Our group's automation department equips assembly plants where machine bodies stand on steel stands. Fork trucks move them today, and the aisles are too tight. We need a low-profile driverless carrier (AGV) that drives under a stand, lifts it on a flat deck, takes it to the next station and sets it down.

We shall build about 40 a year ourselves. Plant fitters will keep them running, so drives and battery must come out with the deck in place, and wearing parts must be catalogue items. People walk in the same aisles: the carrier must meet ISO 3691-4, with stop functions to PL d.

The stands exist. Each rests on the carrier by four feet, 900 x 1,300 mm apart, whose undersides are 400 mm above the floor. The charging docks exist too: 48 V, with four sprung pins in an upright row (the outer two for current, the inner two for a 24 V pilot signal), 24 mm apart, the lowest 157 mm high, on the carrier's right side, 395 mm behind its middle. Floors are indoor, level, dry concrete.

| Need | Target or limit |
|---|---|
| Payload | 2,000 kg, centre of gravity up to 100 mm off the middle each way |
| Uneven setting down | half the payload on one long edge of the deck |
| Lift | feet at least 20 mm clear of their rest height, within 8 s |
| Width x length | 1,250 x 1,700 mm at most |
| Turn on the spot | within 2,000 mm |
| Laden speed | at least 0.8 m/s |
| Floor twist under the carrier | 3 mm |
| Own mass | 700 kg at most, for the workshop hoist |
| Work between charges | 4 h |
| Build cost | €30,000 at most, with under €5,000 of special tooling |

---

**What 400 mm of headroom leaves**

The stand's feet fix the height. A deck at 380 mm enters with 20 mm to spare, and 60 mm of stroke raises it to 440 mm, so the feet rise 40 mm before anything gives way. Suspension and deck may use up 20 mm of that.

I take an own mass of 550 kg, so 2,550 kg laden. A stop at 1 m/s² asks 2.55 kN at the floor. With the load 100 mm off both ways, the heaviest foot presses with 0.61 x 0.58 x 19.6 = 6.9 kN.

**Turning within 2 m**

One steered drive wheel with a fixed axle at the far end is the simplest drive. It turns about that axle, and the far corner sweeps about 2,900 mm. Two driven wheels at half length turn the carrier about its own middle. The rounded, bumpered corners then sweep 1,809 mm.

**Keeping the driven wheels loaded**

Casters at the corners make six wheels, and a rigid frame would leave some in the air. Springs on the drive wheels are the usual cure. At a friction of 0.3 they would have to press with 2.55 / 0.3 = 8.5 kN, but the empty carrier weighs only 5.4 kN and would be lifted.

So each drive wheel shares a rocker with the front caster on its side. The rocker pivots 250 mm ahead of the middle, and the wheel's load follows the payload: 5.1 kN each with a central load. With the load 100 mm back, the two carry 9.0 kN, and the stop needs a friction of 0.28. With the load off sideways as well, the lighter wheel needs about 0.4. The heaviest wheel carries about 800 kg, against a rating of 1,200.

The rear casters hang on trailing arms with two 630 N/mm die springs each. The rockers are 15 mm S355 plate, on 35 mm C45 pins in graphite-plugged bushes that need no grease. At 12.8 kN a pivot's two bushes see 12,800 / (2 x 28 x 35) = 6.5 MPa on average, and the wheel's 60 mm offset raises the outer one to nearly 20.

Each bought drive gives 5 Nm x 20 x 0.9 = 90 Nm continuously. Rolling at an assumed 2% needs 25 Nm, and the laden stop 130 Nm, within the gearbox's 180. At 1,880 rpm the carrier runs at 1 m/s.

**Lifting 21 kN from a flat space**

Payload and deck (about 181 kg) weigh 21.4 kN. A scissor needs only one actuator. With 700 mm arms folded to 200 mm it starts at 17° and needs 21.4 / tan 17° = 70 kN, and its arms sweep the room of motors and battery. Four separate servo jacks fit, but need four motors and drivers kept in step.

The cost aim settles it: four Tr30 x 6 screws, linked by one 08B chain to one gearmotor. The motor gives 3.2 x 30 x 0.85 x 0.95 = 78 Nm at the screws. At 35% efficiency that lifts 28 kN, at 10 mm/s. The 4° lead angle holds the load, with a brake behind it.

The heaviest screw carries 9.2 kN, on a 51206 thrust bearing. Half the payload on a long edge tries to lift the far side with (9.81 x 290 / 520 - 0.89) / 2 = 2.3 kN per nut. A catch screw in each nut's waist holds the deck down, and the upper 6005 bearing takes the pull.

The bronze nuts float sideways by 1 mm, so side loads go to four chromed posts in columns. The brakes alone stop the laden carrier at 1.4 m/s², which puts 3.0 kN on the posts. Because of the play I let two of them carry it, 1.5 kN each. A dog on each post runs in its column's slot and gives the hard stops.

**A deck that stays light**

A plain 20 mm plate would be simple and stiff, but weighs 258 kg, more than the whole deck with its posts and nuts. I use 60 x 40 hollow ribs, mostly with 3 mm walls, under two 6 mm plates. Four ribs run unbroken from end to end beside the jacks.

The heaviest foot stands 300 mm beyond the jack. With 3 mm walls the outer rib, taking it alone, would see about 310 MPa, against a yield of 355. The foot also stands 90 mm outside that rib: if the two ribs alone carry the overhang, the foot pries the inner one up, and the outer one would see 310 x 290 / 200 = 450. So the two outer ribs have 5 mm walls, which add 7 kg. Two ribs sharing the foot then see 6.9 x 300 / (6.7 + 9.2) = 130 MPa, the outer one alone 6.9 x 300 / 9.2 = 225, and with the inner one pried up 225 x 290 / 200 = 326. Rim, cross ribs and plates spread the load, but this needs a strain test, and the fatigue life of the ribs' welds has to be worked out.

**Seeing people from under a load**

Scanners low in the body would need long slots through its corners. The deck must part from the body anyway, so two scanners at opposite corners look out through that gap. Their plane is then about 300 mm high. Four safety sonars, 185 mm high, watch the floor below it. While the lift moves, a scanner field over the gap stays live, which has to be tested with a dummy hand.

Safety edges run all round, but for four joints of 30 mm. From 0.1 m/s the brakes would stop the carrier in 3.6 mm, plus 3 mm if edge, controller and brakes react within 30 ms. That would leave under 1 mm of the edge's 7.5 mm stroke. Docking with muted fields is therefore held to 0.05 m/s, which takes 0.9 + 1.5 = 2.4 mm and has to be tested.

**Forty a year without press tools**

- The frame is S355 box section and laser-cut plate, welded. The lift's pads are skimmed into one plane after welding, since welding pulls them out of line.
- Covers are 1.5 mm DC01, laser-cut, rolled and bent.
- Jack housings and post flanges are turned from C45 bar.
- One extrusion die serves all the bumper rails. The four joint caps are printed in ASA.

**Power and cables**

The 48 V, 80 Ah battery lies between the rear casters, the controls between the front ones. The battery's power cables and the lift motor's cables run in ducts down the middle, the rear sensors' cables in ducts along the sides. Motor cables have loops for the rockers' swing, and steel troughs carry the chain above the cables.

**Building it and getting back in**

Weld and machine the frame, then fit rockers, arms and casters. Jacks, columns and gearmotor follow, then electrics, chain, ledge and hood. The deck's frame comes down onto the nuts, and catch screws and dogs go in from the sides.

What service takes out goes in last. Each drive and wheel drops through the floor on a carrier plate held by four M12 screws. The battery slides out at the rear over the bumper, and each cover has its own screws.

**Check against the brief**

- Payload: met on paper for lift (28 kN against 21.4), wheels and casters (800 kg against 1,200). The outer ribs are to be strain-tested, and the drive gearboxes' rating for 8 kN of radial load at the wheel is to be confirmed.
- Half the payload on a long edge: met for the lift. The far nuts pull 2.3 kN, and the bearing bears 3.3. Missed for the carrier, which only just stays up with its casters swung inward: 1,000 kg x 185 mm tips it, 550 kg x 365 mm holds it, and the far drive wheel may lift. To be tested. Wheels and casters must move out by 50 mm a side under the same deck, for 1,000 x 135 against 550 x 415; the carrier, then 1,231 mm wide, turns within 1,868. The pivot blocks would then run into the lift's guide columns, so where these stand has to be worked out. The model below has neither this yet nor the changes that I ask for under Floor twist and Service, and all of them hold up its release.
- Lift: 5.5 s to the upper switch, then a creep over the last 5 mm. The 8 s leave 2.5 s for that, so the creep must be set to at least 2 mm/s. With the load 100 mm back the rear sinks 9.5 mm, and I estimate 8 mm of deck sag, which leaves about 22 mm. To be tested.
- Size: 1,131 x 1,528 mm against 1,250 x 1,700, met. Turning: 1,809 mm against 2,000, met.
- Speed: 1 m/s against 0.8, met.
- Floor twist: met laden; the stiffest case, reversing, shifts 1.2 kN of at least 2.3. Missed empty and reversing: a rear caster then carries only about 5.4 x 250 / 817 / 2 = 0.8 kN, so one lifts. Softer springs with more droop must be worked out, together with the lift's clearance, and tested.
- Mass: estimated at 550 to 630 kg against 700, met; to be weighed.
- Four hours: 80% of 3.84 kWh allows a mean of 770 W. The mean draw has yet to be worked out and tested.
- Stands: the deck passes at 380 mm under 400 and reaches 100 mm beyond the feet's centres, met. Docks: contacts 24 mm apart from 157 mm up, 395 mm behind the middle, met. They lie 22.5 mm behind the bumper's face: do your docks' pins reach that far?
- Service: wheel drives and battery come out with the deck on, met; the lift's gearmotor doesn't, missed: it must drop through the floor on a plate, and freeing its chain has to be worked out. Wheels, casters, bushes, bearings and chain are catalogue items, but the lift's screws and nuts and the chain's wear strips are our own make: missed. Catalogue nuts with a separate catch, and catalogue chain guides, must replace ours, and how the deck catches such nuts has to be worked out. Would the plants accept the screws as stocked spares?
- ISO 3691-4 and PL d: to be assessed, with the PL of each stop function calculated.
- Cost: not costed. Parts and labour must be priced against €30,000, the extrusion die and jigs against €5,000. The single lift motor, bent sheet and shared rail section serve both limits.

Weak spots: only the scanners guard the gap under the deck, the drive flanges clear the floor by 19 mm, and with the load off both ways the brakes alone ask a friction of nearly 0.6 of the lighter drive wheel. The travel fields therefore cover a brakes-only stop, which has to be measured with that load.

design.py (build123d, millimetres) builds the pieces and their assembly, and ends with product, the parts list, where each made piece names the folder of its shop programs. Its other words: bodies: what moves as one, the first standing still; joins: how the copies of a body hold; joints: a tree, each at 0 in the pose drawn; stops: copies that meet at the end of a range; couples: gears, screws, belts and cables; rolls: how it runs on the floor; springs: their two ends; cables: drawn only; order: each copy with the way it comes from, and how far; show: about six seconds of the product at work; along: threaded on before the wire is fixed; carries: the load of its use; yearly: how many are made in a year; spec: the ratings, loads, sizes and flows of such a product; drives: what moves each axis; tools: tool points with their payload. Part 1 of 5:

FILE: design.py
"""Low-profile lifting AGV for 2,000 kg: two driven wheels on rockers, four casters, and a deck on four chain-linked screws.

The control panel is the front and faces -y."""

import math

from build123d import *


# ---------------------------------------------------------------- Outside
WIDTH, LENGTH, CORNER = 1100, 1500, 100
HALF_W, HALF_L = WIDTH / 2, LENGTH / 2
BEND_X, BEND_Y = HALF_W - CORNER, HALF_L - CORNER  # centre of the round corners
FLOOR_GAP, RIM_Z, LEDGE_Z, HOOD_Z, SKIRT_Z, DECK_Z = 42, 269, 288, 325, 327, 380
COVER_IN, COVER_T, COVER_Z0, COVER_Z1 = 2, 1.5, 75, RIM_Z - 0.5  # a cover comes straight out between the bumper and the ledge's rim
COVER_X, COVER_Y = HALF_W - COVER_IN, HALF_L - COVER_IN
COVER_HOLE = 6.6  # for M5, with room for the welded frame's tolerance
SEAM_Y, SEAM_GAP, COVER_LIP = 560, 1, 12
HANGER_W, HANGER_T, HANGER_Z, HANGER_SCREW_IN, HANGER_X, LEG_HANGER_Y, SIDE_HANGER_Y = 30, 3, 268, 18, 235, 612, 512  # each cover's own fixings
LEDGE_BOSS_D, LEDGE_BOSS_WALL, MAGNET_D, MAGNET_STUD, MAGNETS_Z = 12, 2.5, 20, 4, (100, 235)
LEDGE_T, LEDGE_ROUND, LEDGE_RIM_T, LEDGE_SCREW_IN = 3, 2, 1.5, 50
HOOD_IN, HOOD_CUT, HOOD_T, HOOD_GAP, HOOD_SCREW_Z = 68, 52, 2, 3, 302
HATCH, HATCH_Y, HATCH_LAP, HATCH_T = (380, 346), 228, 15, 1.5  # openings in the hood, over drivers, gearmotor and tensioner
HATCH_HOLES = [(u * 110, v * (HATCH[1] + HATCH_LAP) / 2) for u in (-1, 1) for v in (-1, 1)]
DECK_T, DECK_ROUND, DECK_RIM_T = 6, 4, 4
DECK_SCREW_X, SEAM_SCREW_Y, END_SCREW_Y, OUTER_SCREW = 282, 15, 560, (375, 440)
DECK_SCREWS = [(u * x, -y) for u in (-1, 1) for x, y in ((DECK_SCREW_X, SEAM_SCREW_Y), (DECK_SCREW_X, END_SCREW_Y), OUTER_SCREW)]  # countersunk, in each plate
VISOR_OUT, VISOR_IN, VISOR_RUN, VISOR_T = 12, 35, 30, 2
EDGE_BREAK = 0.3  # on the cut edges that a hand meets
LAMP_Z, LAMP_H, LAMP_TIP = 131, 13, 24
LENS_T, LENS_LAP, LED_T, LED_H = 3, 8, 2, 12
LAMP_DEPTH, LAMP_CARRIER_RUN, LAMP_CARRIER_H = 11, 34, 24
SONAR_X, SONAR_Z, SONAR_D, SONAR_THREAD = 418, 185, 22, 18
STOP_Y, STOP_Z, WELL_D, WELL_DEPTH, WELL_T, STOP_HOLE = 385, 188, 50, 11, 2, 22.3  # the mushroom stands 10 out of its well for a palm, and 5 when latched, for the fingers that twist it
PORT_Y, PORT_Z, PORT_W, PORT_H, PORT_LIP = -488, 117, 36, 48, 2
SIGN_W, SIGN_H, SIGN_Z, SIGN_T = 340, 164, 164, 1
CHARGE_Y, CHARGE_Z, CHARGE_W, CHARGE_H, CHARGE_DEPTH = 395, 193, 46, 102, 10
CHARGE_BLOCK, CONTACT_PITCH, CONTACT_D, CONTACT_H, CONTACT_STUD = (76, 112, 14), 24, 18, 5, 22
LUG_D, LUG_T, LUG_L = 13, 2, 26
CHARGE_STUDS = [(u, v) for u in (-30, 30) for v in (-35, 35)]
CONTACTS = [(0, (k - 1.5) * CONTACT_PITCH) for k in range(4)]
BUMPER_H, BUMPER_D, BUMPER_R, BUMPER_WALL, BUMPER_JOINT_Y, CAP_L, CAP_PROUD = 31, 17.5, 9, 2.5, 535, 30, 1.5
CAP_WALL = 3  # the cap's arch is the spring of its clip
BUMPER_Z = FLOOR_GAP + BUMPER_H / 2
RAIL_T, RAIL_NECK, RAIL_BARB, RAIL_HEAD, RAIL_PLAY = 5, 18, 0.7, 2.5, 0.1
END_SCREWS_X, LEG_SCREW_Y, SIDE_SCREWS_Y = (-390, -120, 120, 390), 610, (-480, -290, -90, 90, 290, 480)
SCANNER_X, SCANNER_Y, SCANNER_D, SCANNER_BODY, SCANNER_HEAD, SCANNER_H = -492, -692, 62, 57, 48, 78
VISOR_GAP = 12  # twice what the deck's corner sags with the rated load on the four corners
SCANNER_Z = SKIRT_Z - VISOR_T - VISOR_GAP - SCANNER_H
SCANNER_HOLES = [(u, v) for u in (-16, 16) for v in (-16, 16)]

# ---------------------------------------------------------------- Control panel: u across, v up its slope, n out of it, from the hinge's axis
PANEL_W, PANEL_H, SILL_Z, PANEL_TILT = 350, 134, 78, 9
KNUCKLE_D, LEAF_T, LEAF_W, LEAF_UP, LEAF_BACK = 6, 2, 38, 21, 15
HINGE_Y, HINGE_Z, HINGE_U = -745, SILL_Z + KNUCKLE_D / 2, 117
PANEL = Location((0, HINGE_Y, HINGE_Z), (90 - PANEL_TILT, 0, 0))
PAN_N, FASCIA_T, DOOR_T, PANEL_GAP, DOOR_V, FASCIA_V = -20, 3, 4, 2, (6, 127), (4, 131)
FASCIA_N = PAN_N + FASCIA_T
SCREEN_AT, SCREEN, SCREEN_GLASS, SCREEN_BODY = (0, 65), (126, 96, 6), (94, 54), (106, 84, 34)
SPEAKER_AT, SPEAKER_W, SPEAKER_T, GRILLE_D, SPEAKER_BODY = (-109, 65), 80, 6, 50, 64
BUTTONS, BUTTON_W, SOCKETS, SOCKET_D, BARREL = [(76, 84), (100, 84)], 16, [(86, 63), (105, 63)], 17, 12
KNOB_AT, KNOB_D, KNOB_L = (120, 107), 12, 15
RELEASE_AT, RELEASE_D = (146, 47), 22
SCREEN_HOLES = [(u, v) for u in (-59, 59) for v in (-35, 35)]
SPEAKER_HOLES = [(u, v) for u in (-33, 33) for v in (-33, 33)]
LEAF_HOLES_U, LEAF_HOLE_V, LEAF_HOLE_BACK = (-13.5, 13.5), 15, 10
DOOR_OPEN, LEAF_STOP = 90 + PANEL_TILT, 8  # the open door lies level, on a lip of each sill leaf

# ---------------------------------------------------------------- Frame
BASE_Z, BASE_T, BAND_T, BAND_H = 50, 6, 5, 28
BAND_IN = COVER_IN + COVER_T
BAND_X, BAND_Y = HALF_W - BAND_IN, HALF_L - BAND_IN  # the bumper's rails lie on the band
BASE_IN = BAND_IN + BAND_T
BEAM_W, BEAM_H, BEAM_WALL, SIDE_BEAM_X, SIDE_BEAM_L = 50, 90, 5, 505, 1330
CROSS_W, CROSS_H, CROSS_WALL = 120, 60, 5
CROSS_L = 2 * SIDE_BEAM_X - BEAM_W
BAY_BEAM_X, BAY_BEAM_L, BAY_BEAM_H = 226, 324, 70  # its top lies under the cutter that skims the pads
BEAM_Z, CROSS_Z, BAY_Z = BASE_Z + BEAM_H, BASE_Z + CROSS_H, BASE_Z + BAY_BEAM_H
PAD_T, SKIM, PAD_X, PAD_THREAD, SMALL_PAD_T = 20, 1, (195, 476), 12.5, 15  # the lift's pads are skimmed into one plane after welding
PAD_Z = CROSS_Z + PAD_T - SKIM
BRIDGE_T, BRIDGE_W, BRIDGE_HOLE, BRIDGE_LEG_T = 20, 80, 26, 10
BRIDGE_X = (BAY_BEAM_X - BRIDGE_LEG_T, SIDE_BEAM_X + BRIDGE_LEG_T)
HOIST_Y, HOIST_Z, HOIST_W, HOIST_T, HOIST_THREAD, JACKING_PAD = 260, 101, 50, 15, 12, (BEAM_W, 80, 8)
WELL_X, WELL_Y, CASTER_WELL = (102, 466), 110, 232
SPLASH_X, SPLASH_Y, SPLASH_H, SPLASH_T, SPLASH_STEP = 245, (-738, -412), 120, 3, 30
FENDER_X, FENDER_W, FENDER_Y, FENDER_H, FENDER_FOOT, FENDER_T = 436, 80, 122, 196, 26, 2
FENDER_HOLES = [(u * 20, v * (FENDER_Y + 16)) for u in (-1, 1) for v in (-1, 1)]
UPRIGHT_W, UPRIGHT_T, UPRIGHT_TOP, UPRIGHT_X, UPRIGHTS_Y = 30, 5, 316, 282, (-453, -180, 180, 453)
SCANNER_BRACKET_W, SCANNER_FOOT, SCANNER_WEB, SCANNER_NOSE, BRACKET_T = 52, 70, 35, 22, 3
SCANNER_FEET = [(-19, 56), (-3, 56)]

# ---------------------------------------------------------------- Running gear
TRACK, WHEEL_D, WHEEL_W, HUB_D, HUB_POCKET, HUB_WEB = 860, 202.8, 60, 178, 160, 14
AXLE_Z = WHEEL_D / 2
# The frame stands on the rockers' two pivots and on two sprung arms. The drive wheels carry 40% of the weight: 5.1 kN each with the rated load.
ROCKER_X, ROCKER_T, PIVOT_Y, PIVOT_Z, ROCKER_SWING = 370, 15, -250, 190, 3
ARM_PIVOT_Y, ARM_SWING, ARM_DROOP, ARM_NOSE = 325, 2.5, 0.3, 38
PIN_D, PIN_PLAY, PIN_OUT, KEEPER_T, KEEPER_BITE, KEEPER_W, KEEPER_H = 35, 0.05, 2, 6, 6, 72, 27
KEEPER_HOLES = [(-23, -25), (23, -25)]
BOSS_D, BOSS_L, BUSH_D, BUSH_L, BUSH_RIM, BUSH_RIM_T, PRESS = 58, 64, 42, 28, 54, 3, 0.06
CHEEK_T, CHEEK_GAP, CHEEK_TOP, BLOCK_L, BLOCK_NOSE, BLOCK_T, BLOCK_FILLET = 12, 71, 34, 116, 33, 15, 2
BLOCK_HOLES, BLOCK_DOWELS = [(u, v) for u in (-22, 22) for v in (-48, 48)], [(-22, 0), (22, 0)]
DOWEL_D, DOWEL_FIT, DOWEL_SUNK = 8, 0.02, 10  # ISO 2338 m6: its holes are reamed so much under and over
CASTER_X, CASTER_Y, CASTER_H = 365, 615, BEAM_Z
CASTER_D, CASTER_TRAIL, CASTER_TREAD, CASTER_CROWN, CASTER_LEG = 100, 48, 40, 1.5, 18
CASTER_PLATE, CASTER_PAD, KINGPIN = (110, 130, 12), (116, 136, 12), 30
CASTER_HOLES = [(u, v) for u in (-42, 42) for v in (-52, 52)]
BUFFER_D, BUFFER_H, BUFFER_STUD, TOE_Y, TAIL_Y = 40, 20, 8, -455, 135
SPIGOT_D, DRIVE_FLANGE, DRIVE_FLANGE_T, DRIVE_CIRCLE, DRIVE_HOLE, DRIVE_RATIO = 116, 164, 14, 144, 8.3, 20
MOTOR_W, MOTOR_FRONT, MOTOR_L, BRAKE_L, ENCODER_L, ROTOR_D, SHAFT_D = 142, -35, 140, 40, 30, 80, 24
OUTPUT_D, OUTPUT_FACE, PILOT_D, WHEEL_CIRCLE = 100, (TRACK - ROCKER_T) / 2 - ROCKER_X, 50, 76
ARM_Z, TOE_Z, TAIL_Z = CASTER_H + CASTER_PAD[2], 81, 90
ROCKER_OUTLINE = [(-CASTER_Y - 55, ARM_Z), (TOE_Y - 40, ARM_Z, 15), (TOE_Y - 24, TOE_Z, 4), (TOE_Y + 18, TOE_Z, 4), (TOE_Y + 32, ARM_Z + 5, 10), (PIVOT_Y + 50, ARM_Z - 1, 15), (PIVOT_Y + 80, TAIL_Z, 30),
                  (TAIL_Y + 25, TAIL_Z, 4), (TAIL_Y + 25, 150, 20), (100, 238, 40), (PIVOT_Y, 250, 200), (-CASTER_Y - 55, 184, 10)]
# Two die springs to ISO 10243 on each arm: 400 N/mm at the caster going forward, so that 3 mm of twist in the floor shift 0.5 kN. The rated load sinks the rear by 7.
SPRING_Y, SPRING_D, SPRING_BORE, SPRING_FREE, SPRING_L, SPRINGS_X = 514, 50, 25, 76, 74.5, (-37, 37)
SPRING_PAD_W, SPRING_GUIDE_D, SPRING_GUIDE_WALL, STOP_WASHER = 130, 20, 3.5, (13, 37, 3)
BRIDGE_Z = ARM_Z + SPRING_L
ARCH_W, CARRIER_T = DRIVE_FLANGE + 8, 15
CARRIER_HOLES = [(u * y, z) for u in (-1, 1) for y, z in ((88, 184), (48, 212))]  # beyond the tyre and above the side beam, where a key reaches them
CARRIER_HALF = [(58, 20, 30), (106, 90, 30), (106, 198, 16), (62, 231, 16)]

# ---------------------------------------------------------------- Lift
STROKE, JACK_X, JACK_Y, SCREW_D, LEAD, JOURNAL, HUB_BORE = 60, 260, 350, 30, 6, 25, 30
BEARING_D, BEARING_W, BEARING_RING, THRUST_D, THRUST_H, THRUST_RING, SPACER_L = 47, 12, 32, 52, 16, 4.8, 16  # 6005 and 51206
BEARING_SEAT, HUB_SEAT, BEARING_BORE, END_PLAY = JOURNAL + 0.01, HUB_BORE + 0.015, BEARING_D + 0.01, 0.3  # k5, m5 and H7: the outer rings float
RACEWAY_D, RACEWAY = 29.6, (3, 9)
LOCK_NUT_D, LOCK_NUT_H, LOCK_PITCH = 38, 7, 1.5  # KM5
JACK_FLANGE, JACK_BODY, JACK_NECK, JACK_CIRCLE, FLANGE_T = 120, 70, 62, 105, 10
JACK_PILOT, PILOT_H, PILOT_PLAY = 62, 4, 0.1  # for jacks and nut tubes alike
SCREW_Z0, SCREW_Z1, BEARING_Z, THRUST_Z = 125, 357, 135, 190
SHOULDER_Z = BEARING_Z + 2 * BEARING_W + SPACER_L  # the lock nut clamps both inner rings and the spacer against this shoulder
WEB_Z = SHOULDER_Z + END_PLAY
SPROCKET_Z = THRUST_Z + THRUST_H
JACK_SHOULDER, JACK_TOP = THRUST_Z + 5, SPROCKET_Z - 1
PITCH, TEETH, ROLLER_D, TOOTH_W, TIP_D, SPROCKET_HUB, SPROCKET_H = 12.7, 21, 8.5, 7.2, 91, 60, 25  # 08B-1 to ISO 606
CHAIN_INSIDE, LINK_H, LINK_T, CHAIN_PIN_D, CHAIN_PIN_L = 7.8, 11.8, 1.6, 4.45, 17
PITCH_R = PITCH / 2 / math.sin(math.pi / TEETH)
CHAIN_Z, COLLAR_Z, COLLAR_D, COLLAR_H, RELIEF = SPROCKET_Z + TOOTH_W / 2, SPROCKET_Z + SPROCKET_H, 40, 6, 10
KEY_W, KEY_H, KEY_L, KEY_SUNK = 8, 7, 20, 4  # DIN 6885 A
NUT_Z, NUT_L, NUT_FLANGE, NUT_FLANGE_T, NUT_BODY, NUT_WAIST, NUT_FLOAT = COLLAR_Z + COLLAR_H + RELIEF, 50, 78, 12, 50, 38, 1
DECK_PAD_Z = DECK_Z - DECK_T - PAD_T + SKIM
TUBE_Z, TUBE_D, TUBE_FLANGE, TUBE_CIRCLE, TUBE_SLOT_H = NUT_Z + NUT_FLANGE_T, 74, 114, 96, 20
NUT_DOWELS, NUT_DOWEL_L = [(0, -31.5), (0, 31.5)], 28
CATCH_D, CATCH_PLAY, CATCH_Z, CATCH_SEAT, CATCH_SPOT, CATCH_L, CATCH_NOTCH = 10, 0.3, TUBE_Z + 11, 36, 17, 16, (26, 22)
WAIST_Z = (CATCH_Z - CATCH_D / 2 - 1, CATCH_Z + CATCH_D / 2 + CATCH_PLAY)
NIPPLE_Z, NIPPLE_SEAT, NIPPLE_SPOT, NIPPLE_THREAD, GREASE_WAY = NUT_Z + NUT_FLANGE_T / 2, 38, 9, 5.5, 2
GUIDE_X, POST_D, POST_PLAY, POST_Z0, POST_NECK, POST_FLAT, POST_SOCKET = 450, 30, 0.3, 140, 28, 12.5, 14
POST_FLANGE, POST_HUB, POST_HUB_H, POST_CIRCLE = 80, 44, 26, 62
POST_Z1 = DECK_PAD_Z - POST_HUB_H + POST_SOCKET
POST_SET_Z = POST_Z1 - POST_SOCKET / 2
COLUMN_D, COLUMN_BORE, COLUMN_TOP, COLUMN_PILOT, COLUMN_FOOT = 50, 35, 312, 44, (56, 108, 11)
COLUMN_HOLES = [(u, v) for u in (-18, 18) for v in (-41, 41)]
GUIDE_BUSH_D, GUIDE_BUSH_L, GUIDE_BUSH_RIM = 38, 17, 46  # short, so that a post may lean by 0.8 degrees
DOG_Z, DOG_D, DOG_L, DOG_SOCKET, DOG_PLAY, SLOT_W = 160, 16, 56, 20, 0.1, 18
SWITCH_X, SWITCH_GAP, SWITCH_D, SWITCH_L, SWITCH_WALL_Y, SWITCH_FOOT = 492, 2, 12, 50, -318, 40
SWITCH_FEET = [(SIDE_BEAM_X - SWITCH_X + u, 26) for u in (-8, 8)]
GEAR_X, GEAR_Y, GEAR_RATIO, GEAR_W, GEAR_TOP, GEAR_FOOT, GEAR_AXIS = 150, 198, 30, 104, 190, (150, 124, 12), 135
GEAR_HOLES = [(u, v) for u in (-64, 64) for v in (-51, 51)]
LIFT_MOTOR_W, LIFT_MOTOR_FRONT, LIFT_MOTOR_L, LIFT_BRAKE_L, LIFT_ENCODER_L, LIFT_SHAFT, GEAR_SHAFT = 80, 78, 140, 38, 26, 19, 35
GEAR_Z, SLIDE_Z = BASE_Z + SMALL_PAD_T, CROSS_Z + SMALL_PAD_T
IDLER_X, IDLER_Y, IDLER_PAD, SLIDE, SLIDE_TRAVEL, IDLER_POST_D, IDLER_PILOT = 20, 325, (100, 130), (96, 126, 10), 40, 36, 26  # 238 links; the travel takes up three
SLIDE_HOLES, SLIDE_OFFSET = [(u, v) for u in (-34, 34) for v in (-42, 18)], -7
TENSION_Y, TENSION_Z, TENSION_LUG, TENSION_L = 287, 186, (30, 10), 70
IDLER_BORE, IDLER_RING, IDLER_RING_H = 12, 24, 18
IDLER_Z = CHAIN_Z - IDLER_RING_H / 2
GUARD_L, GUARD_LEG, GUARD_T, GUARD_Y, GUARD_WINDOW, GUARD_TOP, GUARD_FOOT, GUARD_ROOF = 380, 25, 2, -JACK_Y - 56, 194, 229.5, 52, 28
GUARD_HOLES = [(u * (GUARD_L - GUARD_LEG) / 2, 42) for u in (-1, 1)]
TROUGH_W, TROUGH_H, TROUGH_T, WEAR_W, WEAR_T, WEAR_GAP, WEAR_RAMP, WEAR_SUNK, PILLAR_FLATS, PILLAR_STUD = 25, 15, 1, 18, 5, 0.1, 60, 0.5, 10, 8
TROUGH_Z = CHAIN_Z - CHAIN_PIN_L / 2 - WEAR_GAP - WEAR_T - TROUGH_T  # the chain's three long runs slide on wear strips, on the ends of their pins
SIDE_TROUGH_L, FRONT_TROUGH_L, TROUGH_HOLES = 540, 380, [(-135, 0), (135, 0)]

# ---------------------------------------------------------------- Under the deck
RIB_W, RIB_H, RIB_WALL, OUTER_RIB_WALL, DECK_PAD_W, POST_PAD_W = 60, 40, 3, 5, 140, 120
RIB_Z = DECK_Z - DECK_T - RIB_H / 2
RIB_SPREAD = (DECK_PAD_W + RIB_W) / 2
LONG_RIBS_X = (-JACK_X - RIB_SPREAD, -JACK_X + RIB_SPREAD, JACK_X - RIB_SPREAD, JACK_X + RIB_SPREAD)  # unbroken from rim to rim, on both sides of the jacks
CROSS_RIBS_Y = (-JACK_Y - RIB_SPREAD, -JACK_Y + RIB_SPREAD, 0, JACK_Y - RIB_SPREAD, JACK_Y + RIB_SPREAD)
SHORT_RIBS_Y = (-END_SCREW_Y - SEAM_SCREW_Y, *CROSS_RIBS_Y, END_SCREW_Y + SEAM_SCREW_Y)
LONG_RIB_L, CROSS_RIB_L = LENGTH - 2 * DECK_RIM_T, 2 * (JACK_X - RIB_SPREAD) - RIB_W
OUTER_RIB_X = JACK_X + RIB_SPREAD + RIB_W / 2
END_RIB_L = HALF_W - DECK_RIM_T - OUTER_RIB_X

# ---------------------------------------------------------------- Electrics
BATTERY, BATTERY_Y, TRAY_T, TRAY_H, TRAY_PLAY, TRAY_LIFT = (380, 280, 190), 564, 4, 30, 1, 20  # the battery slides out at the rear, over the bumper
BATTERY_Z, BATTERY_BACK = BASE_Z + TRAY_LIFT + TRAY_T, BATTERY_Y + BATTERY[1] / 2
TRAY_END, BATTERY_RAMP = 740, (30, 10)
STRAP_W, STRAP_T, STRAP_PLAY, STRAPS_Y, STRAP_TOE, BAR_T = 30, 3, 3, (448, 655), 13, 5
BAR_Y, BATTERY_LUG = BATTERY_BACK + STRAP_W / 2, (24, 12)
BAR_HOLES_X = (BAY_BEAM_X, -BAY_BEAM_X, 140, -140)  # over the bay beams and over the battery's lugs
POLES_X, POLE_D, POLE_L, POLE_Z, PILOT_X, PILOT_SOCKET, HANDLE_X = (-125, -85), 24, 20, 205, 110, 16, 165
CONSOLE, CONSOLE_LAP, ISOLATOR_X, ISOLATOR_D, ISOLATOR_SUNK, INLET_X, INLET = (110, 64, 40), 5, -22, 52, 14, 26, (18, 38, 20)
TRAY_HOLES = [(u, v) for u in (-150, 150) for v in (-100, 140)]
PLATE_T, SPACER_H, PLATE_EDGE, EAR, EAR_T = 6, 10, 12, 12, 3
PLATE_Z = BASE_Z + SPACER_H + PLATE_T
PLATES = {"control": (0, -544, 484, 248), "drive": (0, -200, 580, 160), "switch": (-308, 222, 304, 124)}  # middle and size
UNITS = {  # plate, middle and size of its case; the ears stand out along x
    "computer": ("control", -120, -495, 180, 130, 55), "safety": ("control", 52, -485, 110, 100, 75), "converter": ("control", -135, -625, 160, 70, 40),
    "wireless": ("control", 10, -598, 90, 70, 30), "inertial": ("control", 165, -450, 40, 40, 20), "module": ("control", 195, -509, 50, 68, 60),
    "controller": ("drive", -130, -200, 240, 140, 45), "driver": ("drive", 165, -200, 170, 120, 42),
    "fuse": ("switch", -378, 258, 76, 36, 30), "main": ("switch", -305, 196, 54, 54, 56), "second": ("switch", -222, 196, 54, 54, 56),
    "charge": ("switch", -390, 196, 54, 54, 56), "return": ("switch", -226, 256, 72, 28, 24), "precharge": ("switch", -301, 256, 26, 28, 16)}
BOARD, BOARD_AT, BOARD_LIFT = (150, 100, 1.6), (147, -596), 8
BOARD_HOLES = [(u, v) for u in (-70, 0, 70) for v in (-45, 45)]
BOARD_Z = PLATE_Z + BOARD_LIFT
HEADER_H, HEADERS_X = 7, (-57, -42, -27, -12, 12, 27, 42, 57)
HEADERS = {**{name: (x, -39) for name, x in zip(("supply", "computer", "safety", "panel", "front right", "front left", "left port", "battery"), HEADERS_X)},
           **{name: (x, 39) for name, x in zip(("brake rail", "right brake", "left brake", "lift brake", "can in", "can out"), HEADERS_X)}, "release": (-57, 14),
           "rear left": (64, 12), "rear right": (64, 0), "right port": (64, -12)}
SIDE_DUCT, SIDE_DUCT_L, SIDE_DUCT_Z = 25, 936, 262.5
EDGE_LEAD_X, SIDE_LEAD_Y, EDGE_PLUG, EDGE_PIN, EDGE_SOCKET, EDGE_SOCKET_L = -308, -135, 10, 6, 8, 12
CAMERA_W, CAMERA_H, CAMERA_HOLE = 56, 50, 40
CAMERA_HOLES = [(u, v) for u in (-20, 20) for v in (-36, 36)]
DUCT_W, DUCT_H, DUCT_T, DUCT_L, DUCT_X, DUCT_HOLES = 50, 50, 2, 220, 75, [(0, -80), (0, 80)]
ANTENNA_X, ANTENNA_Z, ANTENNA_D, ANTENNA_H, ANTENNA_THREAD = 340, 225, 46, 3.5, 12  # no fitting of the rear stands out beyond the bumper's rail

CLEAR = {3: 3.4, 4: 4.5, 5: 5.5, 6: 6.6, 8: 9, 10: 11, 12: 13.5}  # ISO 273
COARSE = {3: 0.5, 4: 0.7, 5: 0.8, 6: 1, 8: 1.25, 10: 1.5, 12: 1.75}
SIDES, QUARTERS = (1, -1), [(1, -1), (1, 1), (-1, 1), (-1, -1)]
CUT = Mode.SUBTRACT


# ================================================================ Sketches and features
def rounded(corners):
    """A closed outline through (x, y) or (x, y, radius)."""
    points, edges, ends = [Vector(*c[:2]) for c in corners], [], []
    for k, corner in enumerate(corners):
        here, radius = points[k], corner[2] if len(corner) > 2 else 0
        back, on = (points[k - 1] - here).normalized(), (points[(k + 1) % len(points)] - here).normalized()
        half = math.radians(back.get_angle(on)) / 2
        run = radius / math.tan(half) if radius else 0
        ends.append((here + back * run, here + on * run))
        if radius:
            edges.append(Edge.make_three_point_arc(ends[-1][0], here + (back + on).normalized() * (radius / math.sin(half) - radius), ends[-1][1]))
    edges += [Edge.make_line(a[1], b[0]) for a, b in zip(ends, ends[1:] + ends[:1]) if (a[1] - b[0]).length > 1e-6]
    face = Face(Wire(edges))
    return face if face.normal_at().Z > 0 else -face


def bent(points, t, radius):
    """The section of a strip that lies t thick to the left of the points, with bends of that inside radius."""
    points, near, far = [Vector(*p) for p in points], [], []
    for k, here in enumerate(points):
        ways = [(b - a).normalized() for a, b in zip(points[max(k - 1, 0):k + 1], points[max(k - 1, 0) + 1:k + 2])]
        left = [Vector(-w.Y, w.X) for w in ways]
        across = here + (left[0] + left[-1]) * (t / (1 + left[0].dot(left[-1])))
        radii = (0, 0) if len(ways) == 1 else (radius + t, radius) if ways[0].cross(ways[1]).Z > 0 else (radius, radius + t)
        near.append((here.X, here.Y, radii[0]))
        far.append((across.X, across.Y, radii[1]))
    return rounded(near + far[::-1])


def wrap(inset, t, end_y, ease=0):
    """The plan of a strip round the front of the body, from end_y to end_y."""
    x, y = HALF_W - inset, HALF_L - inset
    return bent([(-x, -end_y), (-x, -y), (x, -y), (x, -end_y)], t, CORNER - inset - t + ease)


def turned(corners):
    """Half the section of a round piece, through (diameter, z) or (diameter, z, chamfer)."""
    points, out = [Vector(c[0] / 2, c[1]) for c in corners], []
    for k, corner in enumerate(corners):
        sides = (points[k - 1], points[(k + 1) % len(points)])
        out += [points[k] + (p - points[k]).normalized() * corner[2] for p in sides] if len(corner) > 2 else [points[k]]
    return Plane.XZ * rounded([(p.X, p.Y) for p in out])


def block(x0, x1, y0, y1, z0, z1, mode=Mode.ADD):
    with Locations((x0, y0, z0)):
        Box(x1 - x0, y1 - y0, z1 - z0, align=Align.MIN, mode=mode)


def slab(w, h, z0, z1, radius=0, at=((0, 0),), mode=Mode.ADD):
    for x, y in at:
        extrude(Pos(x, y, z0) * rounded([(u * w / 2, v * h / 2, radius) for u, v in QUARTERS]), z1 - z0, mode=mode)


def boss(d, z0, z1, at=((0, 0),), mode=Mode.ADD):
    with Locations(*[(x, y, (z0 + z1) / 2) for x, y in at]):
        Cylinder(d / 2, z1 - z0, mode=mode)


def bore(d, z0, z1, at=((0, 0),)):
    boss(d, z0, z1, at, CUT)


def rod(d, start, way, length, mode=Mode.ADD):
    add(Solid.make_cylinder(d / 2, length, Plane(start, z_dir=way)), mode=mode)


def tapped(d, depth, start, way, spare=3):
    """A blind thread, with its tap hole so many pitches deeper."""
    core, deep = d - COARSE[d], depth + spare * COARSE[d]
    hole = Solid.revolve(turned([(0, 0), (d, 0), (d, depth), (core, depth), (core, deep), (0, deep + 0.3 * core)]), 360, Axis.Z)
    add(Plane(start, z_dir=way) * hole, mode=CUT)


def countersunk(d, start, way, length, sunk=0):
    """A clearance hole for ISO 10642, whose head lies so far under the face."""
    head = 2.24 * d + 2 * sunk
    hole = Solid.revolve(turned([(0, -1), (head, -1), (head, 0), (CLEAR[d], (head - CLEAR[d]) / 2), (CLEAR[d], length), (0, length)]), 360, Axis.Z)
    add(Plane(start, z_dir=way) * hole, mode=CUT)


def flange(a, b, z, t, height, angle=90):
    """A flange bent up on the right of the edge a to b of a sheet whose underside lies at z; inside radius t."""
    a, b, turn = Vector(*a, z), Vector(*b, z), math.radians(angle)
    run = 2 * t * math.tan(turn / 2)
    section = bent([(-t, 0), (run, 0), (run + height * math.cos(turn), height * math.sin(turn))], t, t)
    way = (b - a).normalized()
    extrude(Plane(b, x_dir=(way.Y, -way.X, 0), z_dir=-way) * section, (b - a).length, dir=-way)


def foot_broken(strip):
    """A strip that stands on edge, with both its lower edges broken."""
    with BuildPart() as broken:
        add(strip)
        chamfer([e for e in broken.edges().group_by(Axis.Z)[0] if e.length > CORNER / 2], EDGE_BREAK)
    return broken.part


def circle(d, count, first=45):
    return [(d / 2 * math.cos(a), d / 2 * math.sin(a)) for k in range(count) for a in [math.radians(first + 360 * k / count)]]


def shifted(points, x, y):
    return [(x + u, y + v) for u, v in points]


def plate_holes(name):
    x, y, w, h = PLATES[name]
    return [(x + u * (w / 2 - PLATE_EDGE), y + v * (h / 2 - PLATE_EDGE)) for u, v in QUARTERS]


def ear_holes(name):
    w, h = UNITS[name][3:5]
    return [(u * (w + EAR) / 2, v) for u in SIDES for v in ((-h / 2 + EAR, h / 2 - EAR) if h >= 100 else (0,))]


def box_beam(w, h, wall, length):
    """A hollow section along x, w across and h high."""
    with BuildPart() as beam:
        with BuildSketch(Plane.YZ):
            RectangleRounded(w, h, 2 * wall)
            RectangleRounded(w - 2 * wall, h - 2 * wall, wall, mode=CUT)
        extrude(amount=length / 2, both=True)
    return beam.part


# ================================================================ Places that several pieces share
HALF_TURNS = [Rot(0, 0, 0), Rot(0, 0, 180)]
JACKS = [(u * JACK_X, v * JACK_Y) for u, v in QUARTERS]
GUIDES = [Location((u * GUIDE_X, v * JACK_Y, 0), (0, 0, 90 - 90 * u)) for u, v in QUARTERS]  # +x points out of the vehicle
CASTERS = [(u * CASTER_X, y) for y in (-CASTER_Y, CASTER_Y) for u in SIDES]
BUFFERS = [(u * ROCKER_X, y) for u in SIDES for y in (TOE_Y, TAIL_Y)]
UPRIGHTS = [Location((u * UPRIGHT_X, v * HALF_L, 0), (0, 0, -90 * v)) for u, v in QUARTERS] + [
    Location((u * HALF_W, y, 0), (0, 0, 90 + 90 * u)) for u in SIDES for y in UPRIGHTS_Y]  # on the outline, +x points inward
HANGERS = [turn * Location((u * x, -y, 0), (0, 0, 90 + u * inward)) for turn in HALF_TURNS for x, y, inward in ((HANGER_X, HALF_L, 0), (HALF_W, LEG_HANGER_Y, 90)) for u in SIDES] + [
    Location((u * HALF_W, v * SIDE_HANGER_Y, 0), (0, 0, 90 + 90 * u)) for u in SIDES for v in SIDES]  # placed like the uprights: four on each end cover, two on each side cover
END_SCREWS = [((x, -BAND_Y, BUMPER_Z), (0, 1, 0)) for x in END_SCREWS_X] + [((u * BAND_X, -LEG_SCREW_Y, BUMPER_Z), (-u, 0, 0)) for u in SIDES]
SIDE_TROUGHS, FRONT_TROUGH = [Location((u * (JACK_X + PITCH_R), 0, TROUGH_Z), (0, 0, 90)) for u in SIDES], Pos(0, -JACK_Y - PITCH_R, TROUGH_Z)
SIDE_PILLARS = [(u * (JACK_X + PITCH_R), y) for u in SIDES for y, _ in TROUGH_HOLES]
FRONT_PILLARS = shifted(TROUGH_HOLES, 0, -JACK_Y - PITCH_R)
PANEL_BARRELS = BUTTONS + SOCKETS + [RELEASE_AT]
PANEL_SCREWS = shifted(SCREEN_HOLES, *SCREEN_AT) + shifted(SPEAKER_HOLES, *SPEAKER_AT) + [KNOB_AT]
LEAF_SCREWS_U = [u * HINGE_U + v for u in SIDES for v in LEAF_HOLES_U]
SILL_HOLES = [(u, HINGE_Y + LEAF_HOLE_BACK) for u in LEAF_SCREWS_U]


def chain_track():
    """For each sprocket along the chain: its middle, its sense, and the angles at which the chain meets and leaves it."""
    wheels = [(JACKS[0], 1), (JACKS[1], 1), ((GEAR_X, GEAR_Y), -1), ((IDLER_X, IDLER_Y), 1), (JACKS[2], 1), (JACKS[3], 1)]
    headings = [math.atan2(b[1] - a[1], b[0] - a[0]) + math.asin((s - t) * PITCH_R / math.dist(a, b)) for (a, s), (b, t) in zip(wheels, wheels[1:] + wheels[:1])]
    return [(at, s, headings[k - 1] - s * math.pi / 2, headings[k - 1] - s * math.pi / 2 + s * (s * (headings[k] - headings[k - 1]) % math.tau)) for k, (at, s) in enumerate(wheels)]


def on_pitch_circle(at, angle, more=0):
    return Vector(at[0] + (PITCH_R + more) * math.cos(angle), at[1] + (PITCH_R + more) * math.sin(angle))


def chain_rollers():
    """The rollers' places, and for each sprocket the angle of the first roller on it."""
    track, runs = chain_track(), []
    for (at, _, meets, leaves), after in zip(track, track[1:] + track[:1]):
        a, b = on_pitch_circle(at, leaves), on_pitch_circle(after[0], after[2])
        runs += [(abs(leaves - meets) * TEETH / math.tau, at, meets, leaves), ((b - a).length / PITCH, None, a, b)]
    total = sum(run[0] for run in runs)
    step, ahead, rollers, phases = total / (2 * round(total / 2)), 0.25, [], {}
    for links, at, a, b in runs:
        while ahead < links:
            place = a + (b - a) * (ahead / links)
            rollers.append(on_pitch_circle(at, place) if at else place)
            if at:
                phases.setdefault(at, math.degrees(place))
            ahead += step
        ahead -= links
    return rollers, phases


# ================================================================ Frame: one weldment
def base_plate_blank():
    with BuildPart() as base:
        slab(WIDTH - 2 * BASE_IN, LENGTH - 2 * BASE_IN, 0, BASE_T, CORNER - BASE_IN + 1)
        slab(WELL_X[1] - WELL_X[0], 2 * WELL_Y, 0, BASE_T, 20, [(u * sum(WELL_X) / 2, 0) for u in SIDES], CUT)
        bore(CASTER_WELL, 0, BASE_T, CASTERS)
        bore(CAMERA_HOLE, 0, BASE_T)
        bore(8, 0, BASE_T, BUFFERS)
        bore(5, 0, BASE_T, [hole for u in SIDES for hole in shifted(FENDER_HOLES, u * FENDER_X, 0)])
        bore(6, 0, BASE_T, [hole for name in PLATES for hole in plate_holes(name)] + SIDE_PILLARS)
        bore(4, 0, BASE_T, CAMERA_HOLES + shifted(TRAY_HOLES, 0, BATTERY_Y) + [hole for u in SIDES for hole in shifted(DUCT_HOLES, u * DUCT_X, 0)])
    return base.part


def wells(plate, z):
    """The openings for drives, casters and camera, in the face at that height."""
    return [wire for wire in plate.faces().filter_by_position(Axis.Z, z, z)[0].inner_wires() if wire.length > 2 * CAMERA_HOLE]


def make_base_plate():
    with BuildPart() as base:
        add(base_plate_blank())
        chamfer([e for z in (0, BASE_T) for wire in wells(base, z) for e in wire.edges()], EDGE_BREAK)
        chamfer([e for e in base.edges().filter_by(GeomType.CIRCLE).group_by(Axis.Z)[0] if round(2 * e.radius) == 5], EDGE_BREAK)  # the fenders' screws end inside these threads
    return base.part


def side_beam_holes():
    """Along and across the beam: threads for a scanner bracket and for the switch bracket."""
    scanner = [(SCANNER_Y + v, -(SCANNER_X + u + SIDE_BEAM_X)) for u, v in SCANNER_FEET]
    return scanner + [(-SWITCH_WALL_Y - v, SWITCH_X + u - SIDE_BEAM_X) for u, v in SWITCH_FEET]


def make_side_beam():
    with BuildPart() as beam:
        add(box_beam(BEAM_W, BEAM_H, BEAM_WALL, SIDE_BEAM_L))
        bore(5, BEAM_H / 2 - BEAM_WALL, BEAM_H / 2, side_beam_holes())
        for u in SIDES:  # room for the tips of the hoist rings' screws
            rod(CLEAR[HOIST_THREAD], (u * HOIST_Y, BEAM_W / 2, HOIST_Z - BASE_Z - BEAM_H / 2), (0, -1, 0), BEAM_WALL, CUT)
    return beam.part


def make_hoist_pad():
    """With the side covers off, it takes a swivel hoist ring for 1 t; the slings hang from a spreader, clear of the deck."""
    with BuildPart() as pad:
        slab(HOIST_W, HOIST_W, 0, HOIST_T, 6)
        bore(HOIST_THREAD, 0, HOIST_T)
    return pad.part


def make_jacking_pad():
    """Under a side beam, it keeps a toe jack off the bumper."""
    with BuildPart() as pad:
        slab(*JACKING_PAD[:2], 0, JACKING_PAD[2], 6)
    return pad.part


def make_cross_beam():
    with BuildPart() as beam:
        add(box_beam(CROSS_W, CROSS_H, CROSS_WALL, CROSS_L))
        bore(5, CROSS_H / 2 - CROSS_WALL, CROSS_H / 2, shifted(GUARD_HOLES, 0, GUARD_Y + JACK_Y))  # for the chain guard; they also vent the beam in welding
        bore(6, CROSS_H / 2 - CROSS_WALL, CROSS_H / 2, shifted(FRONT_PILLARS, 0, JACK_Y))
    return beam.part


BAY_BEAM_Y = JACK_Y + CROSS_W / 2 + BAY_BEAM_L / 2


def make_bay_beam():
    with BuildPart() as beam:
        add(box_beam(BEAM_W, BAY_BEAM_H, BEAM_WALL, BAY_BEAM_L))
        bore(5, BAY_BEAM_H / 2 - BEAM_WALL, BAY_BEAM_H / 2, [(y - BAY_BEAM_Y, 0) for y in (*STRAPS_Y, BAR_Y)])
    return beam.part


def skimmed_pad(x0, x1, w, threads, spot=None):
    """A length of flat bar with its blind threads, each given as its size and its places. It is skimmed all over, or only in a spot face of that diameter."""
    face = PAD_T - SKIM
    block(x0, x1, -w / 2, w / 2, 0, PAD_T if spot else face)
    if spot:
        bore(spot, face, PAD_T)
    for d, places in threads:
        for x, y in places:
            tapped(d, PAD_THREAD, (x, y, face), (0, 0, -1), spare=2)


def pilot_seat():
    bore(JACK_PILOT + PILOT_PLAY, PAD_T - SKIM - PILOT_H - 1, PAD_T)


JACK_PAD = (PAD_X[0] - JACK_X, PAD_X[1] - JACK_X, CROSS_W)
JACK_PAD_THREADS = [(8, circle(JACK_CIRCLE, 4) + shifted(COLUMN_HOLES, GUIDE_X - JACK_X, 0)), (10, shifted(BLOCK_HOLES, ROCKER_X - JACK_X, 0))]
JACK_PAD_DOWELS, DOWEL_DRILL = shifted(BLOCK_DOWELS, ROCKER_X - JACK_X, 0), DOWEL_D - 0.2


def make_jack_pad():
    """Carries a jack and a guide column, and between them the block of a rocker or a caster arm."""
    with BuildPart() as pad:
        skimmed_pad(*JACK_PAD, JACK_PAD_THREADS)
        pilot_seat()
        floor = PAD_T - SKIM - DOWEL_SUNK - 2.5
        for x, y in JACK_PAD_DOWELS:
            hole = turned([(0, floor - 0.5 - 0.3 * DOWEL_DRILL), (DOWEL_DRILL, floor - 0.5), (DOWEL_DRILL, floor), (DOWEL_D - DOWEL_FIT, floor), (DOWEL_D - DOWEL_FIT, PAD_T), (0, PAD_T)])
            add(Pos(x, y) * Solid.revolve(hole, 360, Axis.Z), mode=CUT)
    return pad.part


def make_splash_wall():
    """Stands between a front caster and the controls. Its step lets the cutter run out of the jack pad."""
    with BuildPart() as wall:
        front, rear = SPLASH_Y
        step = [(rear, BAY_BEAM_H), (rear - SPLASH_STEP, BAY_BEAM_H, 4), (rear - SPLASH_STEP, SPLASH_H, 10)]
        extrude(rounded([(front, 0), (rear, 0), *step, (front, SPLASH_H, 10)]), SPLASH_T / 2, both=True)
    return wall.part


def make_caster_bridge():
    """Stands on a bay beam and a side beam by two legs; a caster arm's springs bear on it, and the arm stops on it."""
    with BuildPart() as bridge:
        block(*BRIDGE_X, -BRIDGE_W / 2, BRIDGE_W / 2, 0, BRIDGE_T)
        bore(BRIDGE_HOLE, 0, BRIDGE_T, [(ROCKER_X + x, 0) for x in SPRINGS_X])
    return bridge.part


def bridge_leg(z0):
    with BuildPart() as leg:
        slab(BRIDGE_LEG_T, BRIDGE_W, z0, BRIDGE_Z)
    return leg.part


def make_inner_leg():
    return bridge_leg(BAY_Z)


def make_outer_leg():
    return bridge_leg(BEAM_Z)


def make_gear_pad():
    with BuildPart() as pad:
        slab(GEAR_FOOT[0] + 10, GEAR_FOOT[1] + 10, 0, SMALL_PAD_T, 8)
        bore(10, 0, SMALL_PAD_T, GEAR_HOLES)
    return pad.part


def make_idler_pad():
    with BuildPart() as pad:
        slab(*IDLER_PAD, 0, SMALL_PAD_T, 8)
        bore(8, 0, SMALL_PAD_T, SLIDE_HOLES)
    return pad.part


def make_tension_lug():
    """Drawn flat, with y the height above the floor. Its screw pushes the idler's post to the rear."""
    with BuildPart() as lug:
        (w, t), top = TENSION_LUG, TENSION_Z + 12
        extrude(rounded([(-w / 2, SLIDE_Z), (w / 2, SLIDE_Z), (w / 2, top, 6), (-w / 2, top, 6)]), t)
        bore(8, 0, t, [(0, TENSION_Z)])
    return lug.part


def edge_lead_hole(d):
    rod(d, (EDGE_LEAD_X, -BAND_Y - RAIL_T, BUMPER_Z), (0, 1, 0), RAIL_T + BAND_T, CUT)


def band_blank():
    with BuildPart() as band:
        extrude(Pos(0, 0, FLOOR_GAP) * wrap(BAND_IN, BAND_T, SEAM_GAP / 2, ease=0.5), BAND_H)
        sides = [((u * BAND_X, y, BUMPER_Z), (-u, 0, 0)) for u in SIDES for y in SIDE_SCREWS_Y if y < 0]
        for start, way in END_SCREWS + sides:
            rod(5, start, way, BAND_T, CUT)
        edge_lead_hole(EDGE_SOCKET)
        rod(EDGE_PLUG + 1, (BAND_X, SIDE_LEAD_Y, BUMPER_Z), (-1, 0, 0), BAND_T, CUT)
    return band.part


def make_band():
    return foot_broken(band_blank())


def make_upright():
    """Carries the ledge on its shelf and the hood on its tab."""
    with BuildPart() as upright:
        shelf, tab = LEDGE_Z - LEDGE_T, HOOD_IN + HOOD_T
        section = bent([(tab, UPRIGHT_TOP), (tab, shelf), (BASE_IN, shelf), (BASE_IN, BASE_Z)], UPRIGHT_T, UPRIGHT_T)
        extrude(Plane.XZ * section, UPRIGHT_W / 2, both=True)
        bore(5, shelf - UPRIGHT_T, shelf, [(LEDGE_SCREW_IN, 0)])
        rod(5, (tab, 0, HOOD_SCREW_Z), (1, 0, 0), UPRIGHT_T, CUT)
        for z in (SIDE_DUCT_Z, *MAGNETS_Z):
            rod(4, (BASE_IN, 0, z), (1, 0, 0), UPRIGHT_T, CUT)
    return upright.part


def make_cover_magnet():
    """Draws a cover flat against its upright."""
    with BuildPart() as magnet:
        revolve(turned([(0, -MAGNET_STUD), (4, -MAGNET_STUD, 0.4), (4, 0), (MAGNET_D, 0), (MAGNET_D, BAND_T, 0.5), (0, BAND_T)]))
    return magnet.part


# ================================================================ Rockers, wheels and casters
def make_rocker_arm():
    """Drawn flat: x runs along the vehicle, y is the height above the floor. Its arch lets the wheel drive out downward."""
    with BuildPart() as arm:
        half = ROCKER_T / 2
        extrude(rounded(ROCKER_OUTLINE), half, both=True)
        slab(ARCH_W, 2 * ARCH_W, -half, half, ARCH_W / 2, [(0, AXLE_Z - ARCH_W / 2)], CUT)
        bore(12, -half, half, CARRIER_HOLES)
        bore(BOSS_D + 0.2, -half, half, [(PIVOT_Y, PIVOT_Z)])
    return arm.part

def make_drive_carrier():
    """Drawn like the rocker arm. It comes out through the floor together with its drive and wheel."""
    with BuildPart() as carrier:
        extrude(rounded(CARRIER_HALF + [(-y, z, r) for y, z, r in CARRIER_HALF[::-1]]), CARRIER_T)
        bore(SPIGOT_D, 0, CARRIER_T, [(0, AXLE_Z)])
        bore(CLEAR[8], 0, CARRIER_T, shifted(circle(DRIVE_CIRCLE, 6, 0), 0, AXLE_Z))
        bore(CLEAR[12], 0, CARRIER_T, CARRIER_HOLES)
    return carrier.part


def make_rocker_boss():
    with BuildPart() as hub:
        end = BOSS_L / 2
        revolve(turned([(BUSH_D, -end, 1), (BOSS_D, -end, 1), (BOSS_D, end, 1), (BUSH_D, end, 1)]))
    return hub.part


def make_caster_pad():
    with BuildPart() as pad:
        slab(*CASTER_PAD[:2], 0, CASTER_PAD[2], 8)
        bore(CLEAR[10], 0, CASTER_PAD[2], CASTER_HOLES)
    return pad.part


def height_on_arm(y, z, swing):
    """The height, on the arm as drawn, that meets this point of the frame when the arm has swung up so far."""
    return round(PIVOT_Z + Vector(y - ARM_PIVOT_Y, z - PIVOT_Z).rotate(Axis.Z, -swing).Y, 2)


ARM_BACK = height_on_arm(SPRING_Y + BRIDGE_W / 2, BRIDGE_Z, ARM_SWING)
SPRING_GUIDE_L = round(height_on_arm(SPRING_Y + STOP_WASHER[1] / 2, BRIDGE_Z + BRIDGE_T, -ARM_DROOP) - ARM_Z, 1)


def make_caster_arm():
    """Drawn like the rocker arm. It trails from its block, and its back meets the bridge before the springs are solid."""
    with BuildPart() as arm:
        half, nose, head, tail = ROCKER_T / 2, ARM_PIVOT_Y - ARM_NOSE, PIVOT_Z + ARM_NOSE, CASTER_Y + 55
        extrude(rounded([(nose, ARM_Z, 30), (tail, ARM_Z), (tail, ARM_Z + 24, 10), (SPRING_Y + BRIDGE_W / 2 + 12, ARM_BACK, 20), (ARM_PIVOT_Y + 90, ARM_BACK, 60),
                         (ARM_PIVOT_Y + 30, head, 60), (nose, head, 30)]), half, both=True)
        bore(BOSS_D + 0.2, -half, half, [(ARM_PIVOT_Y, PIVOT_Z)])
    return arm.part


def make_spring_pad():
    """A rear caster's pad, with the seats of two springs; turned over, it serves the other side. The origin lies under the arm, at the kingpin."""
    with BuildPart() as pad:
        half, front, rear = CASTER_PAD[2] / 2, SPRING_Y - SPRING_D / 2 - 3 - CASTER_Y, CASTER_PAD[1] / 2
        slab(SPRING_PAD_W, rear - front, -half, half, 8, [(0, (front + rear) / 2)])
        bore(CLEAR[10], -half, half, shifted(CASTER_HOLES, CASTER_X - ROCKER_X, 0))
        bore(12, -half, half, [(x, SPRING_Y - CASTER_Y) for x in SPRINGS_X])
    return pad.part


def make_arm_spring():
    """Drawn as a tube, as the empty vehicle squeezes it"""
    return ring(SPRING_BORE, SPRING_D, SPRING_L)


def tube(d, wall, length):
    with BuildPart() as part:
        boss(d, 0, length)
        bore(d - 2 * wall, 0, length)
    return part.part


def make_spring_guide():
    """The washer on its top stops the arm on the bridge while the spring still presses."""
    return tube(SPRING_GUIDE_D, SPRING_GUIDE_WALL, SPRING_GUIDE_L)


def flanged_bush(inside, outside, rim, length):
    """Pressed in, its bore closes by the interference, to its nominal size. Its graphite plugs are left out"""
    with BuildPart() as bush:
        revolve(turned([(inside + PRESS, -length, 0.5), (outside + PRESS, -length, 1), (outside + PRESS, 0), (rim, 0), (rim, BUSH_RIM_T, 0.5), (inside + PRESS, BUSH_RIM_T, 1)]))
    return bush.part


def make_rocker_bush():
    return flanged_bush(PIN_D, BUSH_D, BUSH_RIM, BUSH_L)


CHEEK_OUT = CHEEK_GAP / 2 + CHEEK_T
PIN_ENDS = (-CHEEK_OUT - KEEPER_T - 3, CHEEK_OUT + PIN_OUT)
BLOCK_H, ROCKER_PIN, ARM_PIN = PIVOT_Z + CHEEK_TOP - PAD_Z, (PIVOT_Y + JACK_Y, PIVOT_Z - PAD_Z), (JACK_Y - ARM_PIVOT_Y, PIVOT_Z - PAD_Z)


def fork_block(pin):
    """A fork in one piece, so that both cheeks are bored in line; the origin is the middle of its seat, and +y points to the vehicle's middle."""
    with BuildPart() as fork:
        nose = pin[0] + BLOCK_NOSE
        block(-CHEEK_OUT, CHEEK_OUT, -BLOCK_L / 2, nose, 0, BLOCK_H)
        gap = rounded([(-CHEEK_GAP / 2, BLOCK_T, BLOCK_FILLET), (CHEEK_GAP / 2, BLOCK_T, BLOCK_FILLET), (CHEEK_GAP / 2, BLOCK_H), (-CHEEK_GAP / 2, BLOCK_H)])
        extrude(Plane.XZ * gap, nose, both=True, mode=CUT)
        rod(PIN_D, (-CHEEK_OUT, *pin), (1, 0, 0), 2 * CHEEK_OUT, CUT)
        for y, z in shifted(KEEPER_HOLES, *pin):
            rod(8, (-CHEEK_OUT, y, z), (1, 0, 0), 2 * CHEEK_OUT, CUT)
        bore(CLEAR[10], 0, BLOCK_T, BLOCK_HOLES)
        bore(DOWEL_D + DOWEL_FIT, 0, BLOCK_T, BLOCK_DOWELS)
    return fork.part


def make_pivot_block():
    return fork_block(ROCKER_PIN)


def make_arm_block():
    return fork_block(ARM_PIN)


def make_pivot_pin():
    with BuildPart() as pin:
        d = PIN_D - PIN_PLAY
        revolve(turned([(0, PIN_ENDS[0]), (d, PIN_ENDS[0], 1), (d, PIN_ENDS[1], 1.5), (0, PIN_ENDS[1])]))
        floor, a, b = KEEPER_BITE - PIN_D / 2, -CHEEK_OUT - KEEPER_T - 0.2, -CHEEK_OUT + 0.2
        extrude(Plane.YZ * rounded([(floor, a, 0.5), (-d, a), (-d, b), (floor, b, 0.5)]), d, both=True, mode=CUT)
    return pin.part


def make_keeper():
    with BuildPart() as keeper:
        slab(KEEPER_W, KEEPER_H, 0, KEEPER_T, 3, [(0, KEEPER_BITE - PIN_D / 2 - 0.2 - KEEPER_H / 2)])
        bore(CLEAR[8], 0, KEEPER_T, KEEPER_HOLES)
    return keeper.part


def make_buffer():
    with BuildPart() as buffer:
        revolve(turned([(0, -BUFFER_STUD), (8, -BUFFER_STUD, 0.6), (8, 0), (BUFFER_D, 0), (BUFFER_D, BUFFER_H, 2), (0, BUFFER_H)]))
    return buffer.part


def make_wheel_fender():
    """Arches over a tyre and leads what it throws back through its well."""
    with BuildPart() as fender:
        toe = FENDER_Y + FENDER_FOOT
        section = bent([(-toe, 0), (-FENDER_Y, 0), (-FENDER_Y, FENDER_H), (FENDER_Y, FENDER_H), (FENDER_Y, 0), (toe, 0)], FENDER_T, FENDER_T)
        extrude(Plane.YZ * section, FENDER_W / 2, both=True)
        bore(CLEAR[5], 0, FENDER_T, FENDER_HOLES)
    return fender.part


def make_wheel_hub():
    """z = 0 is the wheel's middle plane, where the web lies on the gearbox's flange."""
    with BuildPart() as hub:
        end = WHEEL_W / 2
        revolve(turned([(PILOT_D, 0, 1), (HUB_POCKET, 0), (HUB_POCKET, -end, 1), (HUB_D, -end), (HUB_D, end), (HUB_POCKET, end, 1), (HUB_POCKET, HUB_WEB), (PILOT_D, HUB_WEB, 1)]))
        bore(CLEAR[8], 0, HUB_WEB, circle(WHEEL_CIRCLE, 6, 0))
    return hub.part


def make_tyre():
    with BuildPart() as tyre:
        end, lean = WHEEL_W / 2, 1
        revolve(Plane.XZ * rounded([(HUB_D / 2, -end), (AXLE_Z, lean - end, 5), (AXLE_Z, end - lean, 5), (HUB_D / 2, end)]))
    return tyre.part


# The wheel drive is one bought unit; z = 0 is its mounting face, +z points out of the vehicle, +y up.
MOTOR_BACK = MOTOR_FRONT - MOTOR_L
BRAKE_BACK = MOTOR_BACK - BRAKE_L
GLAND_D, GLAND_H, ENCODER_GLAND = 22, 20, BRAKE_BACK - ENCODER_L / 2 + 2


def motor_case(w, z0, z1):
    cut = w / 8
    extrude(Pos(0, 0, z0) * rounded([p for u, v in QUARTERS for p in [(u * (w / 2 - cut), v * w / 2), (u * w / 2, v * (w / 2 - cut))][::-u * v]]), z1 - z0)


def make_wheel_gearbox():
    with BuildPart() as gearbox:
        nose, neck, room = 34, 124, OUTPUT_D - 10
        revolve(turned([(SHAFT_D + 0.1, MOTOR_FRONT), (neck, MOTOR_FRONT), (neck, -DRIVE_FLANGE_T), (DRIVE_FLANGE, -DRIVE_FLANGE_T, 1), (DRIVE_FLANGE, 0, 1), (SPIGOT_D - 0.04, 0),
                        (SPIGOT_D - 0.04, nose, 1), (room, nose), (room, -DRIVE_FLANGE_T), (SHAFT_D + 0.1, -DRIVE_FLANGE_T)]))
        bore(DRIVE_HOLE, -DRIVE_FLANGE_T, 0, circle(DRIVE_CIRCLE, 6, 0))
    return gearbox.part


def make_wheel_flange():
    """The gearbox's planet carrier."""
    with BuildPart() as carrier:
        nose, body, back = 34.1, OUTPUT_D - 10.1, 0.1 - DRIVE_FLANGE_T
        revolve(turned([(SHAFT_D + 1, back), (body, back), (body, nose), (OUTPUT_D, nose), (OUTPUT_D, OUTPUT_FACE, 1), (PILOT_D - 0.04, OUTPUT_FACE),
                        (PILOT_D - 0.04, OUTPUT_FACE + 10, 1), (0, OUTPUT_FACE + 10), (0, 21), (SHAFT_D + 1, 21)]))
        bore(8, OUTPUT_FACE - 16, OUTPUT_FACE, circle(WHEEL_CIRCLE, 6, 0))
    return carrier.part


def make_drive_motor():
    with BuildPart() as motor:
        motor_case(MOTOR_W, MOTOR_BACK, MOTOR_FRONT)
        bore(SHAFT_D + 0.1, MOTOR_BACK, MOTOR_FRONT)
        bore(ROTOR_D + 1, MOTOR_BACK + 15, MOTOR_FRONT - 15)
        rod(GLAND_D, (0, MOTOR_W / 2, MOTOR_BACK + GLAND_D), (0, 1, 0), GLAND_H)
    return motor.part


def make_drive_rotor():
    """Magnet rotor, with the gearbox's sun pinion on its shaft."""
    with BuildPart() as rotor:
        boss(SHAFT_D, BRAKE_BACK - 10, 20)
        boss(ROTOR_D, MOTOR_BACK + 15.1, MOTOR_FRONT - 15.1)
    return rotor.part


def make_drive_brake():
    with BuildPart() as brake:
        motor_case(MOTOR_W, BRAKE_BACK, MOTOR_BACK)
        bore(SHAFT_D + 1, BRAKE_BACK, MOTOR_BACK)
        rod(GLAND_D - 8, (0, MOTOR_W / 2, MOTOR_BACK - BRAKE_L / 2), (0, 1, 0), GLAND_H)
    return brake.part


def make_drive_encoder():
    with BuildPart() as encoder:
        revolve(turned([(0, BRAKE_BACK - ENCODER_L), (MOTOR_W - 20, BRAKE_BACK - ENCODER_L, 6), (MOTOR_W - 20, BRAKE_BACK), (SHAFT_D + 1, BRAKE_BACK), (SHAFT_D + 1, BRAKE_BACK - 12), (0, BRAKE_BACK - 12)]))
        for u in SIDES:
            rod(GLAND_D - 6, (u * GLAND_D / 2, MOTOR_W / 4, ENCODER_GLAND), (0, 1, 0), MOTOR_W / 4 + GLAND_H)
    return encoder.part
